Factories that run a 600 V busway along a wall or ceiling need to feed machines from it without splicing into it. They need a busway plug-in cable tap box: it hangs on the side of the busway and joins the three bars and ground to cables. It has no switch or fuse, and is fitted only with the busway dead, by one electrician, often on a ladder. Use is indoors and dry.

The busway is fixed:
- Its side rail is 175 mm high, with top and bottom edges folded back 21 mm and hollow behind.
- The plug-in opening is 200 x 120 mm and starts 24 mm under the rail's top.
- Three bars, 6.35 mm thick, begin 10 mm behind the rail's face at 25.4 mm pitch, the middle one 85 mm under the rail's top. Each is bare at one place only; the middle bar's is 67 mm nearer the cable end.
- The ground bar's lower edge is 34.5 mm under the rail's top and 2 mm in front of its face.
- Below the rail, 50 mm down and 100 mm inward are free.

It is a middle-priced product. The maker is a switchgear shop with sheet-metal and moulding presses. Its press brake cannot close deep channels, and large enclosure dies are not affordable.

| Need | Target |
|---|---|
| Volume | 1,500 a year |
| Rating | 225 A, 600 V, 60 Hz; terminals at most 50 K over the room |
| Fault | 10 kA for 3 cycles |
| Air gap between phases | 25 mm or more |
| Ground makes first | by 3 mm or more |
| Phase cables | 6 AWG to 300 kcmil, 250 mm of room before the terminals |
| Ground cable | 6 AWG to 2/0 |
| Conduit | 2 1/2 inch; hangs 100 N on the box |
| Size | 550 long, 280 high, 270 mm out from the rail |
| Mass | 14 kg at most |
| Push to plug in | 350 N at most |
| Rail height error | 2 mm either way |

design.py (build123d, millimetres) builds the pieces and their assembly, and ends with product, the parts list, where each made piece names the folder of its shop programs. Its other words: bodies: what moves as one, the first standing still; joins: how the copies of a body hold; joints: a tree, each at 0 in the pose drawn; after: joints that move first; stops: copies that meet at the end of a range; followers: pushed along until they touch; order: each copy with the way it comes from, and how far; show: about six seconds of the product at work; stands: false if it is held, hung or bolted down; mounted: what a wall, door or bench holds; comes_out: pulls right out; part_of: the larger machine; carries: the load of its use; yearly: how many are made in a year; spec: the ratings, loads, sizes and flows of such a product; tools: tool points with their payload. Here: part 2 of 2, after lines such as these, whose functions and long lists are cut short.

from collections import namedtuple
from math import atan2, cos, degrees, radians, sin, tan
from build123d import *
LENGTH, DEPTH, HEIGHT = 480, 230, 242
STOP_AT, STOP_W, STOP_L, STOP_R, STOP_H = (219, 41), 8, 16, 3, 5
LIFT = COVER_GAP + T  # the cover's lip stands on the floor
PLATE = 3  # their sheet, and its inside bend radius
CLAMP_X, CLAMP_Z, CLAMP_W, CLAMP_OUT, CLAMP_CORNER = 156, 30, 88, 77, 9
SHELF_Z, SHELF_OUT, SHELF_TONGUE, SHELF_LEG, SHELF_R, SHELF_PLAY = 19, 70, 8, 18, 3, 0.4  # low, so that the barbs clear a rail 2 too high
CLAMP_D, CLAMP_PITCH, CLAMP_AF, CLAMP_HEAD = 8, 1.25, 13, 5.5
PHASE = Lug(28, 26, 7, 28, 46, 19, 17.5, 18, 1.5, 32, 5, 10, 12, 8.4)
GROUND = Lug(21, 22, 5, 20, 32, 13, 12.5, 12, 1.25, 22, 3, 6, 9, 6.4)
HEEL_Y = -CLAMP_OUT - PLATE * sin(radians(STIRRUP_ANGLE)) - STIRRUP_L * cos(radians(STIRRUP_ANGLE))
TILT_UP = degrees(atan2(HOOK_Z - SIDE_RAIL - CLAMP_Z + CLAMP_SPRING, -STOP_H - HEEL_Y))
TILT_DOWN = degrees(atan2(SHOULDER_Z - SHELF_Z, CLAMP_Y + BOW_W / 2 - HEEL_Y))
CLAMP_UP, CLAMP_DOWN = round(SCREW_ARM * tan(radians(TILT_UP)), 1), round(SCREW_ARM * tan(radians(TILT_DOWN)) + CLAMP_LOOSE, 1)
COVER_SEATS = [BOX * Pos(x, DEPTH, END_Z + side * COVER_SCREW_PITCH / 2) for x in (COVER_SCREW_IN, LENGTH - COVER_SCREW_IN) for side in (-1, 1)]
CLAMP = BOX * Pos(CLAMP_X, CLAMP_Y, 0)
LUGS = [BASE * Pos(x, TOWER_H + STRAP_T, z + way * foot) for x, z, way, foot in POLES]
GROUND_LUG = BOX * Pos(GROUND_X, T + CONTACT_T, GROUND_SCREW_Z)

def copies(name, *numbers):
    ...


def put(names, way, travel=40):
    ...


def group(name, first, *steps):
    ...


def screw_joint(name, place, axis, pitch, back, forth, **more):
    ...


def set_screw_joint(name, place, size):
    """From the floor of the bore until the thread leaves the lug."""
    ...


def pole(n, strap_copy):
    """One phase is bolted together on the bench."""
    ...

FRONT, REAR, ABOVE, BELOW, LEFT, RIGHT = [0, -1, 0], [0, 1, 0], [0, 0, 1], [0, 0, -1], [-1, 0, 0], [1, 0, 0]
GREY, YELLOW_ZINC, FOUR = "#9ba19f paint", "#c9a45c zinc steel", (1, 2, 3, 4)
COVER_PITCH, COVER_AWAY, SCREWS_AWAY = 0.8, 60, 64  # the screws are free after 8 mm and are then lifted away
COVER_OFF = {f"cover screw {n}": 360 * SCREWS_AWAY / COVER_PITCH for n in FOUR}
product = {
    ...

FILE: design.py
    "joins": [
        # Spot welds; the nut is projection welded
        *[[name, "Body-1", "weld"] for name in ("Floor-1", "Entry end-1", "Jaw end-1", "Middle hook-1", "Clamp bracket-1", "Base bracket-2")],
        *[[name, "Floor-1", "weld"] for name in ("Entry end-1", "Jaw end-1", "Base bracket-1")],
        ["End hook-1", "Jaw end-1", "weld"], ["Weld nut-1", "Clamp bracket-1", "weld"],
        # Self-clinching nuts: pressed in, and held by sheet that flows into their groove
        *[[f"Cover nut-{n}", "Entry end-1" if n < 3 else "Jaw end-1", "press"] for n in FOUR],
        *[[f"Bracket nut-{n}", "Base bracket-1" if n < 3 else "Base bracket-2", "press"] for n in FOUR],
        ["Liner-1", "Jaw end-1", "glue"],
        *[["Jaw retainer-1", f"Retainer insert-{n}", "overmould"] for n in FOUR],
    ],
    "joints": [
        screw_joint("clamp screw", CLAMP * Pos(0, 0, SHELF_Z), ABOVE, CLAMP_PITCH, CLAMP_DOWN, CLAMP_UP),
        {"name": "clamp plate", "type": "hinge", "on": "box", "moves": "clamp plate", "at": [CLAMP_X, HEEL_Y, LIFT + CLAMP_Z - PLATE],
         "axis": RIGHT, "range": [-TILT_DOWN, TILT_UP + 0.2]},
        *[screw_joint(f"cover screw {n}", seat, REAR, COVER_PITCH, 0, SCREWS_AWAY, comes_out=True) for n, seat in enumerate(COVER_SEATS, 1)],
        {"name": "cover", "type": "slide", "on": "box", "moves": "cover", "at": [LENGTH / 2, DEPTH, LIFT + HEIGHT / 2],
         "axis": REAR, "range": [0, COVER_AWAY], "comes_out": True, "after": COVER_OFF},
        *[set_screw_joint(f"lug screw {n}", place, PHASE) for n, place in enumerate(LUGS, 1)],
        set_screw_joint("ground screw", GROUND_LUG, GROUND),
    ],
    # Off the busway the plate and its spring ride on the screw's shoulder through the whole travel
    "followers": [{"joint": "clamp plate", "between": ["Clamp spring-1", "Clamp screw-1"], "toward": -1}],
    "stops": [{"joint": "clamp plate", "at": -TILT_DOWN, "between": ["Clamp spring-1", "Clamp bracket-1"]},
              {"joint": "clamp screw", "at": 360 * CLAMP_UP / CLAMP_PITCH, "between": ["Clamp washer-1", "Weld nut-1"]},
              {"joint": "cover", "at": 0, "between": ["Cover-1", "Body-1"]}],
    "order": [
        {"put": ["Body-1"]},
        put("Middle hook-1", FRONT),
        group("shelf", "Clamp bracket-1", put("Weld nut-1", BELOW)), put("@shelf", FRONT),
        group("upper bracket", "Base bracket-2", put(copies("Bracket nut", 3, 4), FRONT)), put("@upper bracket", BELOW, 260),
        group("floor", "Base bracket-1", put(copies("Bracket nut", 1, 2), FRONT), put("Floor-1", BELOW)), put("@floor", REAR, 240),
        group("entry end", "Entry end-1", {"put": copies("Cover nut", 1, 2), "path": [[0, -10, 0], [30, 0, 0]]}), put("@entry end", LEFT),
        group("jaw end", "Jaw end-1", {"put": copies("Cover nut", 3, 4), "path": [[0, -10, 0], [-30, 0, 0]]}, put("End hook-1", RIGHT)),
        put("@jaw end", RIGHT),
        put("Clamp plate-1", FRONT, 100), put("Clamp spring-1", LEFT, 100),
        group("clamp screw", "Clamp screw-1", put("Clamp washer-1", ABOVE)), put("@clamp screw", BELOW),
        {"put": ["Liner-1"], "path": [[-25, 0, 0], [0, 240, 0]]},
        {"put": ["Ground contact-1"], "path": [[0, 2, 0], [0, 0, -25], [0, 280, 0]]},
        put("Ground bolt-1", FRONT), put("Contact screw-1", FRONT),
        *[{"put": [name], "path": [[0, 80, 0], [0, 0, -40], [0, 200, 0]]} for name in ("Conical washer M8-4", "Nut M8-1")],
        *[put(name, REAR, DEPTH) for name in ("Ground lug-1", "Conical washer M6-7", "Nut M6-7", "Ground set screw-1")],
        pole(1, "Short strap-1"), pole(2, "Short strap-2"), pole(3, "Long strap-1"),
        {"group": "retainer", "steps": [{"put": copies("Retainer insert", *FOUR)}, put("Jaw retainer-1", REAR)]},
        # The lug bolts are tightened with the jaws on a gauge of the bars
        group("insulator", "Jaw base-1", put(copies("Lug nut", 1, 2, 3), REAR), *[put(f"@pole {n}", REAR, 200) for n in (1, 2, 3)],
              put("@retainer", REAR, 120), put(copies("Retainer screw", *FOUR), FRONT, 100),
              *[put(copies(name, 1, 2, 3), REAR, 80) for name in ("Phase lug", "Conical washer M8", "Lug bolt", "Phase set screw")]),
        {"put": ["@insulator"], "path": [[0, 70, 0], [-40, 0, 8], [0, 220, 0]]},
        *[put(copies(name, *FOUR), REAR, DEPTH) for name in ("Base washer", "Lock washer", "Base screw")],
        put("Cover-1", REAR), put(copies("Cover screw", *FOUR), REAR),
    ],
    "show": [
        {"move": {"clamp screw": 360 * CLAMP_UP / CLAMP_PITCH}, "seconds": 1.5},
        {"move": COVER_OFF, "seconds": 1},
        {"move": {"cover": COVER_AWAY}, "seconds": 1},
        {"move": {**{f"lug screw {n}": -1440 for n in (1, 2, 3)}, "ground screw": -1440}, "seconds": 1.5},
        {"move": {"cover": 0}, "seconds": 1},
        {"move": dict.fromkeys(COVER_OFF, 0), "seconds": 0.5},
    ],
    "stands": False,
    # The hooks carry the weight; the window's lip and the clamp plate also bear on the rail
    "mounted": ["Middle hook-1", "End hook-1"],
    "carries": [{"on": ["Entry end-1"], "newtons": 100}],  # conduit and cables
    "spec": {
        "volts": 600, "amps": 225, "hz": 60, "ka": 10, "watts_lost": 15, "cooling": "AN", "grams": 11100,
        "mates": [*[[f"Jaw leaf-{n}", "busway bar, 6.35 thick"] for n in (1, 3, 5)],
                  *[[name, "busway side rail"] for name in ("Middle hook-1", "End hook-1", "Clamp plate-1")],
                  ["Ground contact-1", "busway ground"], ["Entry end-1", "2.5 inch conduit knockout"],
                  ["Phase lug-1", "lug M8"], ["Ground lug-1", "lug M6"]],
        "loads": [{"joint": "lug screw 2", "newton_metres": 42}, {"joint": "ground screw", "newton_metres": 12},
                  {"joint": "clamp screw", "newton_metres": 8},
                  {"on": "Clamp plate-1", "newtons": 360, "way": BELOW, "at": [CLAMP_X, -STOP_H, LIFT + CLAMP_Z]},  # the rail's corner
                  {"on": "Jaw retainer-1", "newtons": 350, "way": REAR}, {"on": "Jaw base-1", "newtons": 350, "way": FRONT}],
        # The box swings out about its hooks and is then lifted off
        "swap": {"pull": REAR, "grip": "Body-1", "release": "clamp screw", "live": False, "tools": True},
    },
}
